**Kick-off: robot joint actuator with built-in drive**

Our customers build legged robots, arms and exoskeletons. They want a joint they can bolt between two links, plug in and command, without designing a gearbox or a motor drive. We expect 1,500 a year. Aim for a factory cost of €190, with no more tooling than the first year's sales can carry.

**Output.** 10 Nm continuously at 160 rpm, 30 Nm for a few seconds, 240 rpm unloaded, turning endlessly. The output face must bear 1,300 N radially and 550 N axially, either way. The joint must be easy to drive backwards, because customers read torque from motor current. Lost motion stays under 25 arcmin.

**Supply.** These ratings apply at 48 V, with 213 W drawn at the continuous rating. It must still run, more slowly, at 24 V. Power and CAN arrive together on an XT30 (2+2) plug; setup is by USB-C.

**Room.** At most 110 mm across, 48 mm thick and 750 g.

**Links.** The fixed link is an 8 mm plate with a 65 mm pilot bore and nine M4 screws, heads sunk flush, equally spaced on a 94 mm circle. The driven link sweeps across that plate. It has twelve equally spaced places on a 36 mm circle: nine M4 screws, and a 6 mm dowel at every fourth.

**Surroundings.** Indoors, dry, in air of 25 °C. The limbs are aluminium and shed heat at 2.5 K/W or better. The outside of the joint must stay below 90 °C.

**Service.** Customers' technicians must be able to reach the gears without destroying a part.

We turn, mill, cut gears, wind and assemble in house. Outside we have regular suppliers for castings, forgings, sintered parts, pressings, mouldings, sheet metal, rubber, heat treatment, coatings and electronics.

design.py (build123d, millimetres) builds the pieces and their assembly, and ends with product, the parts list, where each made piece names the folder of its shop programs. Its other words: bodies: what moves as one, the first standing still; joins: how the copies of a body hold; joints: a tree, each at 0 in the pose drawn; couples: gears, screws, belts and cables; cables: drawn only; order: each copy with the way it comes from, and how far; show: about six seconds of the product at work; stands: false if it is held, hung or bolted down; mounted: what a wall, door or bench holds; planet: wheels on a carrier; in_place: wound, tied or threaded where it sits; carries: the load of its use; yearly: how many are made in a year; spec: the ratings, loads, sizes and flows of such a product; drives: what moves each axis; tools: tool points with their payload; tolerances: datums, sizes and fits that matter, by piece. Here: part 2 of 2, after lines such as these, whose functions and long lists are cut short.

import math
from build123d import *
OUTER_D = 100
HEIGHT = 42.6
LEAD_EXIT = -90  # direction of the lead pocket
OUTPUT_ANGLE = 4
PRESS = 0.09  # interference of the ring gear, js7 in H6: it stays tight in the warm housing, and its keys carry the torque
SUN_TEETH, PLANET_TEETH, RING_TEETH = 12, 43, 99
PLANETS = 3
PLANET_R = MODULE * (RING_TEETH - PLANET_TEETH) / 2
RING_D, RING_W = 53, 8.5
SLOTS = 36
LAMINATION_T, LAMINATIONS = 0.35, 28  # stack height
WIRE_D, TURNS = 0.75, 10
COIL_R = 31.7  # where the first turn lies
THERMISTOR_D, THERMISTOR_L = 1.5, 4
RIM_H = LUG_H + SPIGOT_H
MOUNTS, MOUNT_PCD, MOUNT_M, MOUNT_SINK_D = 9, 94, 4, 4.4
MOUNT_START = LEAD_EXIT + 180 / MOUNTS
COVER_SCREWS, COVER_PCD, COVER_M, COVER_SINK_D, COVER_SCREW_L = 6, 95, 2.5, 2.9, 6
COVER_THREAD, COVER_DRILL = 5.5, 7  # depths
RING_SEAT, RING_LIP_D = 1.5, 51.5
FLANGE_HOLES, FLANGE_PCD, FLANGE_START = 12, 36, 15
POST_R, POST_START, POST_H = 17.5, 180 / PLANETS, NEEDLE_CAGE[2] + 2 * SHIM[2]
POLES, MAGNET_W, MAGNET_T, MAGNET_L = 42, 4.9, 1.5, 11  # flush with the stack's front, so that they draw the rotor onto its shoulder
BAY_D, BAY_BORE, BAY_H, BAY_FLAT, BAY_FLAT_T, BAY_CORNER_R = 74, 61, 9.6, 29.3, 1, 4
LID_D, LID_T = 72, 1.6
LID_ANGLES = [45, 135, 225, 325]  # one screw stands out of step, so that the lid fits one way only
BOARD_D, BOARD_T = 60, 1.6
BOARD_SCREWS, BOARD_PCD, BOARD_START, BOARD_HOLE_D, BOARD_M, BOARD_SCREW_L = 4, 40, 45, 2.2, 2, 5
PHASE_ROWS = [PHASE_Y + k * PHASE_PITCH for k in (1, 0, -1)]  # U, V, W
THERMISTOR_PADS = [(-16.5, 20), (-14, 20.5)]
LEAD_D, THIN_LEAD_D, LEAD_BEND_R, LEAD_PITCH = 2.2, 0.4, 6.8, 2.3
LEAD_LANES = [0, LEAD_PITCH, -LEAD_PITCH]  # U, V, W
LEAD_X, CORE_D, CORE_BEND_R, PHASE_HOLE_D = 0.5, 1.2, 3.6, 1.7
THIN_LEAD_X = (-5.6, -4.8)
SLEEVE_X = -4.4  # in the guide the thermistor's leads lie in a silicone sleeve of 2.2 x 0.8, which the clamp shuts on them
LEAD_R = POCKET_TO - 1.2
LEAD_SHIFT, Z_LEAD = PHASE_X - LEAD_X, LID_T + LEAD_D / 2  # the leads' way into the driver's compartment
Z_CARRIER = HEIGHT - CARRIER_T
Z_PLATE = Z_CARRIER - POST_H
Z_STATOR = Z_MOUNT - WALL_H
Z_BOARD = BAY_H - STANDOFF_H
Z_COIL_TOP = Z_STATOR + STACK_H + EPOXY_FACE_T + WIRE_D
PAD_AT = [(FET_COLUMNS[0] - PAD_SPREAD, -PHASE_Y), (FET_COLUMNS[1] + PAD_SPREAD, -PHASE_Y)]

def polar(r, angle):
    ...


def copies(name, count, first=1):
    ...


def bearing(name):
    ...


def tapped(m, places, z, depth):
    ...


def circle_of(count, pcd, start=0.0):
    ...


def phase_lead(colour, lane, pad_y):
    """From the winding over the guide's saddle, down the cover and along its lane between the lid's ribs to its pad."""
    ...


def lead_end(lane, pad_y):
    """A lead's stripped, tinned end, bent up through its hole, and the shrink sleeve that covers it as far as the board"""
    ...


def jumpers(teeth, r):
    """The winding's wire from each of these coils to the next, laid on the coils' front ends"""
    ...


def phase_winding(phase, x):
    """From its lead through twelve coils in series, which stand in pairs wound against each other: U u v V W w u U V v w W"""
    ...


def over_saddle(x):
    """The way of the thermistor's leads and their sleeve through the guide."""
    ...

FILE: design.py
def thermistor_lead(side, x, pad):
    low, start = LID_T + THIN_LEAD_D / 2, polar(COIL_R + 1 + THERMISTOR_L, LEAD_EXIT - 360 / SLOTS)
    return {"d": THIN_LEAD_D, "finish": "#9a3a2c plastic", "through": [
        ["frame", [*start, Z_COIL_TOP + THERMISTOR_D / 2], [0.3, -1, 0.4]],
        *over_saddle(SLEEVE_X + side * THIN_LEAD_D / 2),
        ["frame", [x + LEAD_SHIFT, -LEAD_R, low + LEAD_BEND_R], [0, 0, -1]],
        ["frame", [x + LEAD_SHIFT, LEAD_BEND_R - LEAD_R, low], [0, 1, 0]],
        ["frame", [x + LEAD_SHIFT, -BAY_BORE / 2, low], [0, 1, 0]],
        ["frame", [PAD_AT[0][0] - 1.5, -BOARD_D / 2 + 2.6, Z_LEAD], [-1, 0.4, 0]],
        ["frame", [pad[0], -pad[1], Z_BOARD - BOARD_T], [0, 0.3, 1]]]}


UP, DOWN = [0, 0, 1], [0, 0, -1]
BLACK = "#1b1c1f anodised aluminium"
PLANET_AXES = circle_of(PLANETS, 2 * PLANET_R, OUTPUT_ANGLE)
SHEETS, COILS, MAGNETS = copies("Stator lamination", LAMINATIONS), copies("Stator coil", SLOTS), copies("Rotor magnet", POLES)
PINS, GEARS, CAGES = copies("Planet pin", PLANETS), copies("Planet gear", PLANETS), copies("Needle cage", PLANETS)
ON_BOARD = [*copies("Power transistor", 6), "Encoder chip-1", "USB socket-1", "Power socket-1"]

product = {
    "name": "Planetary robot joint actuator, 100 x 42.6, 9.25:1",
    "yearly": 1500,
    "pieces": {
        "Housing": {"folder": "housing", "material": "aluminium 6061-T6", "finish": BLACK,
                    "threads": tapped(COVER_M, circle_of(COVER_SCREWS, COVER_PCD), -RIM_H, COVER_THREAD) + tapped(MOUNT_M, circle_of(MOUNTS, MOUNT_PCD, MOUNT_START), -RIM_H, RIM_H)},
        "Output carrier": {"folder": "output_carrier", "material": "aluminium 7075-T6", "finish": BLACK},
        "Carrier plate": {"folder": "carrier_plate", "material": "aluminium 7075-T6", "finish": BLACK},
        "Ring gear": {"folder": "ring_gear", "material": "alloy steel 42CrMo4", "finish": "steel"},  # tempered stock of 30 HRC, cut as sold and never quenched
        "Planet gear": {"folder": "planet_gear", "material": "case-hardening steel 16MnCr5", "finish": "steel"},
        "Sun gear shaft": {"folder": "sun_gear_shaft", "material": "case-hardening steel 16MnCr5", "finish": "steel"},
        "Rotor disc": {"folder": "rotor_disc", "material": "aluminium 6061-T6", "finish": BLACK},
        "Rotor yoke": {"folder": "rotor_yoke", "material": "mild steel S235", "finish": "blackened steel"},
        "Stator lamination": {"folder": "stator_lamination", "material": "electrical steel M270-35A", "finish": "steel"},
        "Motor cover": {"folder": "motor_cover", "material": "aluminium 6061-T6", "finish": BLACK},
        "Driver lid": {"folder": "driver_lid", "material": "aluminium 6061-T6", "finish": BLACK},
        "Thermal pad": {"folder": "thermal_pad", "material": "silicone", "finish": "grey rubber"},  # soft gap filler, 3 W/mK
        "Lead guide": {"folder": "lead_guide", "material": "PA6-GF30", "finish": "black plastic"},
        "Cover grommet": {"folder": "cover_grommet", "material": "rubber", "finish": "black rubber"},  # NBR
        "Driver board": {"folder": "driver_board", "material": "FR4", "finish": "#0f5fa8 plastic"},  # blue solder mask
        "Stator epoxy": {"bought": "insulating epoxy resin powder, class H, fused on 0.25 to 0.4 thick", "material": "resin", "finish": "#a9b85c plastic", "grams": 5},
        "Stator coil": {"bought": "enamelled copper winding wire 0.7, class 180, 10 turns", "material": "copper", "finish": "copper", "grams": 1.1},
        "Rotor magnet": {"bought": "NdFeB arc magnet N45SH 11 x 4.9 x 1.5", "material": "steel", "finish": "nickel", "grams": 0.61},  # sintered NdFeB, poles alternating
        "Encoder magnet": {"bought": "MAGNET 8x2.5"},  # magnetised across its diameter
        "Thermistor": {"bought": "NTC thermistor 10 k, B 3435, 1%", "finish": "black plastic", "grams": 0.02},
        "Output bearing outer ring": {"bought": "ball bearing 6809-ZZ/C4 45x58x7", "material": "steel", "finish": "steel", "grams": 25},
        "Output bearing inner ring": {"bought": "ball bearing 6809-ZZ/C4 45x58x7", "material": "steel", "finish": "steel", "grams": 15},
        "Rear bearing outer ring": {"bought": "ball bearing 6709-ZZ/C4 45x55x6", "material": "steel", "finish": "steel", "grams": 16},
        "Rear bearing inner ring": {"bought": "ball bearing 6709-ZZ/C4 45x55x6", "material": "steel", "finish": "steel", "grams": 9},
        "Sun bearing outer ring": {"bought": "BEARING 625"},
        "Sun bearing inner ring": {"bought": "BEARING 625"},
        "Rotor bearing outer ring": {"bought": "BEARING 6801"},
        "Rotor bearing inner ring": {"bought": "BEARING 6801"},
        "Needle cage": {"bought": "needle roller cage K5x8x8", "material": "steel", "finish": "steel", "grams": 0.7},
        "Planet pin": {"bought": "hardened dowel pin ISO 8734 5m6 x 18", "material": "steel", "finish": "steel", "grams": 2.7},
        "Thrust washer": {"bought": "hardened shim washer DIN 988 5x10x0.5", "material": "steel", "finish": "steel", "grams": 0.23},
        "Carrier screw": {"bought": "ISO4762 M3x12", "finish": "blackened steel"},
        "Cover screw": {"bought": "ISO4762 M2.5x6", "finish": "blackened steel"},
        "Board screw": {"bought": "ISO4762 M2x5"},
        "Lid screw": {"bought": "ISO10642 M2x6", "finish": "blackened steel"},
        "Hot label": {"bought": "hot-surface warning label ISO 7010-W017, 25 mm, self-adhesive polyester", "finish": "#f4c20d plastic", "grams": 0.04},
        "Power transistor": {"bought": "MOSFET BSC070N10NS5 100 V 80 A", "finish": "black plastic", "grams": 0.1},
        "Encoder chip": {"bought": "magnetic absolute encoder chip AS5047D, 14 bit, 3.3 V", "finish": "black plastic", "grams": 0.06},
        "USB socket": {"bought": "USB-C receptacle, 16 pins", "finish": "nickel", "grams": 0.8},
        "Power socket": {"bought": "XT30 (2+2) connector, 15 A, with CAN pair", "finish": "black plastic", "grams": 1.8},
    },
    "bodies": {
        "frame": ["Housing-1"],
        "carrier": ["Output carrier-1", "Carrier plate-1", *copies("Carrier screw", PLANETS), *PINS, *copies("Thrust washer", 2 * PLANETS),
                    "Output bearing inner ring-1", "Rear bearing inner ring-1", "Sun bearing outer ring-1", "Rotor bearing outer ring-1"],
        "rotor": ["Rotor disc-1", "Rotor yoke-1", *MAGNETS, "Sun gear shaft-1", "Encoder magnet-1", "Sun bearing inner ring-1", "Rotor bearing inner ring-1"],
        **{f"planet {k + 1}": [GEARS[k], CAGES[k]] for k in range(PLANETS)},
    },
    # Glue is retaining compound in the seats, bonding varnish in the stack, impregnating varnish on the coils, epoxy on the magnets,
    # and silicone adhesive on the lead guide, in which the leads are bedded too.
    # The screws of cover, board and lid have removable thread locker, which is not listed as a join
    "joins": [
        ["Ring gear-1", "Housing-1", "press"],  # wet with retaining compound, which fills the keys' play
        ["Output bearing outer ring-1", "Housing-1", "glue"],
        ["Rear bearing outer ring-1", "Housing-1", "glue"],
        ["Output bearing inner ring-1", "Output carrier-1", "press"],
        ["Rear bearing inner ring-1", "Carrier plate-1", "press"],
        ["Sun bearing outer ring-1", "Output carrier-1", "glue"],
        ["Rotor bearing outer ring-1", "Carrier plate-1", "glue"],
        ["Rotor bearing inner ring-1", "Rotor disc-1", "glue"],
        *[[pin, "Output carrier-1", "press"] for pin in PINS],
        *[[screw, "Output carrier-1", "glue"] for screw in copies("Carrier screw", PLANETS)],  # thread locker
        ["Sun gear shaft-1", "Rotor disc-1", "glue"],  # the spline carries the torque
        ["Rotor yoke-1", "Rotor disc-1", "glue"],
        ["Encoder magnet-1", "Rotor disc-1", "glue"],
        *[[magnet, "Rotor yoke-1", "glue"] for magnet in MAGNETS],
        *[[a, b, "glue"] for a, b in zip(SHEETS, SHEETS[1:])],
        *[[sheet, "Housing-1", "glue"] for sheet in SHEETS],
        *[["Stator epoxy-1", sheet, "glue"] for sheet in (SHEETS[0], SHEETS[-1])],
        *[[coil, "Stator epoxy-1", "glue"] for coil in COILS],
        ["Thermistor-1", COILS[-1], "glue"],
        *[[part, "Driver board-1", "solder"] for part in ON_BOARD],
        *[[pad, "Driver lid-1", "glue"] for pad in copies("Thermal pad", 2)],  # by their self-adhesive face
        ["Hot label-1", "Driver lid-1", "glue"],  # likewise
        ["Lead guide-1", "Housing-1", "glue"],
        ["Cover grommet-1", "Motor cover-1", "glue"],
    ],
    "joints": [
        {"name": "output", "type": "hinge", "on": "frame", "moves": "carrier", "at": [0, 0, Z_CARRIER], "axis": UP},
        {"name": "rotor", "type": "hinge", "on": "carrier", "moves": "rotor", "at": [0, 0, Z_STATOR], "axis": UP},
        *[{"name": f"planet {k + 1}", "type": "hinge", "on": "carrier", "moves": f"planet {k + 1}", "at": [x, y, Z_PLATE + POST_H / 2], "axis": UP}
          for k, (x, y) in enumerate(PLANET_AXES)],
    ],
    "couples": [
        *[{"follows": f"planet {k + 1}", "drive": "output", "ratio": -RING_TEETH / PLANET_TEETH, "between": [GEARS[k], "Ring gear-1"], "planet": True} for k in range(PLANETS)],
        {"follows": "rotor", "drive": "planet 1", "ratio": -PLANET_TEETH / SUN_TEETH, "between": ["Sun gear shaft-1", GEARS[0]]},
    ],
    # 0.14 N m/A: 8 A for the rated torque, 25 A for a few seconds at the peak; 240 rpm unloaded from 37 V up
    # At rated torque and speed it loses 40 W. The case sheds 2.8 K/W, so the rating holds on a metal limb of 2.5 K/W or better,
    # which keeps the housing under 80 C in air of 25 C. Otherwise the driver lowers the current once the thermistor reads 100 C.
    "drives": [{"joint": "output", "by": ["Stator coil-1", "Rotor magnet-1"], "rated": 10, "peak": 30, "speed": 1440, "brake": False}],
    "tools": [{"on": "Output carrier-1", "at": [0, 0, HEIGHT], "payload_kg": 56}],  # the axial rating of 550 N; on a level 300 mm lever it holds 3.4 kg
    # Bus: 24 to 48 V, 12 A rated, from the host through the power socket, with 108 uF of ceramics at 40 kHz. Four 51 V, 1500 W
    # clamps hold the ringing of a live plug to about 85 V; the parts bear 100. The host fuses the bus, takes back the braking
    # energy, and cuts it with its stop circuit; above 55 V the bridge stops, and only the winding's 0.14 J reach the clamps.
    # No brake, no fan.
    # Gates: 12 V, 1 A, LM5164 from the bus. CAN: 5 V, 0.5 A, 78M05 from 12 V. Logic: 3.3 V, 0.3 A, AMS1117 from 5 V.
    # Motor: three half bridges of 100 V, 80 A transistors, each with an LM2105; 25 A at peak torque through the
    # black (U), red (V) and yellow (W) silicone leads of 0.8 mm2 into the star winding; two shunts measure it.
    # Encoder: on the board, SPI to the STM32G431; it reads the rotor, so the host sets the output's zero.
    # Thermistor: two thin leads to its analogue input.
    # Commands: CAN pair in the power socket, TJA1051. Setup: USB socket, through a USBLC6 ESD array.
    "cables": [
        *map(phase_lead, ("black", "#d8323a", "#ecd35f"), LEAD_LANES, PHASE_ROWS),
        *[cable for lane, row in zip(LEAD_LANES, PHASE_ROWS) for cable in lead_end(lane, row)],
        *[wire for phase, lane in enumerate(LEAD_LANES) for wire in phase_winding(phase, LEAD_X + lane)],
        *jumpers(range(SLOTS - 4, SLOTS + 1, 2), COIL_R + (TURNS - 0.5) * WIRE_D),  # the star point
        *map(thermistor_lead, (-1, 1), THIN_LEAD_X, THERMISTOR_PADS),
        {"d": LEAD_D, "finish": "black rubber", "through": over_saddle(SLEEVE_X)},
    ],
    "order": [
        {"put": ["Housing-1"]},
        {"put": ["Ring gear-1"], "from": DOWN, "travel": 20},
        {"put": bearing("Output"), "from": UP, "travel": 10},
        {"group": "carrier", "steps": [
            {"put": ["Output carrier-1"]},
            {"put": PINS, "from": DOWN, "travel": 18},
            {"put": bearing("Sun"), "from": UP, "travel": 10}]},
        {"put": ["@carrier"], "from": UP, "travel": 22},
        {"put": copies("Thrust washer", PLANETS), "from": DOWN, "travel": 22},
        {"put": CAGES, "from": DOWN, "travel": 22},
        {"put": GEARS, "from": DOWN, "travel": 22},  # greased for life; the grease is not drawn
        {"put": copies("Thrust washer", PLANETS, PLANETS + 1), "from": DOWN, "travel": 14},
        {"group": "plate", "steps": [
            {"put": ["Carrier plate-1"]},
            {"put": bearing("Rear"), "from": UP, "travel": 12},
            {"put": bearing("Rotor"), "from": DOWN, "travel": 8}]},
        {"put": ["@plate"], "from": DOWN, "travel": 14},
        {"put": copies("Carrier screw", PLANETS), "from": DOWN, "travel": 20},
        {"group": "stator", "steps": [
            {"put": SHEETS[:1]},
            *[{"put": [sheet], "from": UP, "travel": 5} for sheet in SHEETS[1:]],
            {"put": ["Stator epoxy-1"], "in_place": "poured"},
            {"put": COILS, "in_place": "wound"},
            {"put": ["Thermistor-1"], "from": UP, "travel": 5}]},
        {"put": ["@stator"], "from": DOWN, "travel": 16},
        {"put": ["Lead guide-1"], "from": DOWN, "travel": 12},  # along the leads
        {"group": "rotor", "steps": [
            {"put": ["Rotor disc-1"]},
            {"put": ["Rotor yoke-1"], "from": UP, "travel": 14},
            {"put": MAGNETS, "from": UP, "travel": 14},
            {"put": ["Sun gear shaft-1"], "from": UP, "travel": 14},
            {"put": ["Encoder magnet-1"], "from": DOWN, "travel": 5}]},
        {"put": ["@rotor"], "from": DOWN, "travel": 28},  # held by its three threads against the magnets' pull, and turned until the sun meshes
        {"put": ["Motor cover-1"], "from": DOWN, "travel": 16},
        {"put": copies("Cover screw", COVER_SCREWS), "from": DOWN, "travel": 30},
        {"put": ["Cover grommet-1"], "from": DOWN, "travel": 8},  # before the leads are laid
        {"group": "board", "steps": [
            {"put": ["Driver board-1"]},
            {"put": ["Encoder chip-1"], "from": UP, "travel": 5},
            {"put": [part for part in ON_BOARD if part != "Encoder chip-1"], "from": DOWN, "travel": 8}]},
        # The five leads are soldered while the board is held beside the cover, with both sides free; then they drop into the
        # open slot with it. It swings out again the same way, so that the cover comes off without unsoldering.
        {"put": ["@board"], "from": DOWN, "travel": 12},
        {"put": copies("Board screw", BOARD_SCREWS), "from": DOWN, "travel": 14},
        {"group": "lid", "steps": [
            {"put": ["Driver lid-1"]},
            {"put": copies("Thermal pad", 2), "from": UP, "travel": 5},
            {"put": ["Hot label-1"], "from": DOWN, "travel": 5}]},
        {"put": ["@lid"], "from": DOWN, "travel": 8},
        {"put": copies("Lid screw", len(LID_ANGLES)), "from": DOWN, "travel": 8},
    ],
    "show": [
        {"move": {"output": 90}, "seconds": 1.5},
        {"move": {"output": -90}, "seconds": 2},
        {"move": {"output": 360}, "seconds": 2.5},
    ],
    "tolerances": {
        "Housing": {"features": [{"at": [RING_D / 2, 0, RING_SEAT - RING_W / 2], "size": "H6"}]},
        "Ring gear": {"features": [{"at": [(RING_D + PRESS) / 2, 0, RING_W / 2], "size": "js7"}]},
    },
    "carries": [{"on": ["Output carrier-1"], "newtons": 550}],
    "stands": False,
    "mounted": ["Housing-1"],
    "spec": {
        "size": [OUTER_D, OUTER_D, HEIGHT], "grams": 671, "volts": 48, "watts": 213,
        "mates": [["Housing-1", f"PCD {MOUNT_PCD}"], ["Output carrier-1", f"PCD {FLANGE_PCD}"]],
        "loads": [{"joint": "output", "newton_metres": 30}, {"on": "Output carrier-1", "newtons": 1300, "way": [1, 0, 0], "at": [0, 0, HEIGHT]}],
    },
}
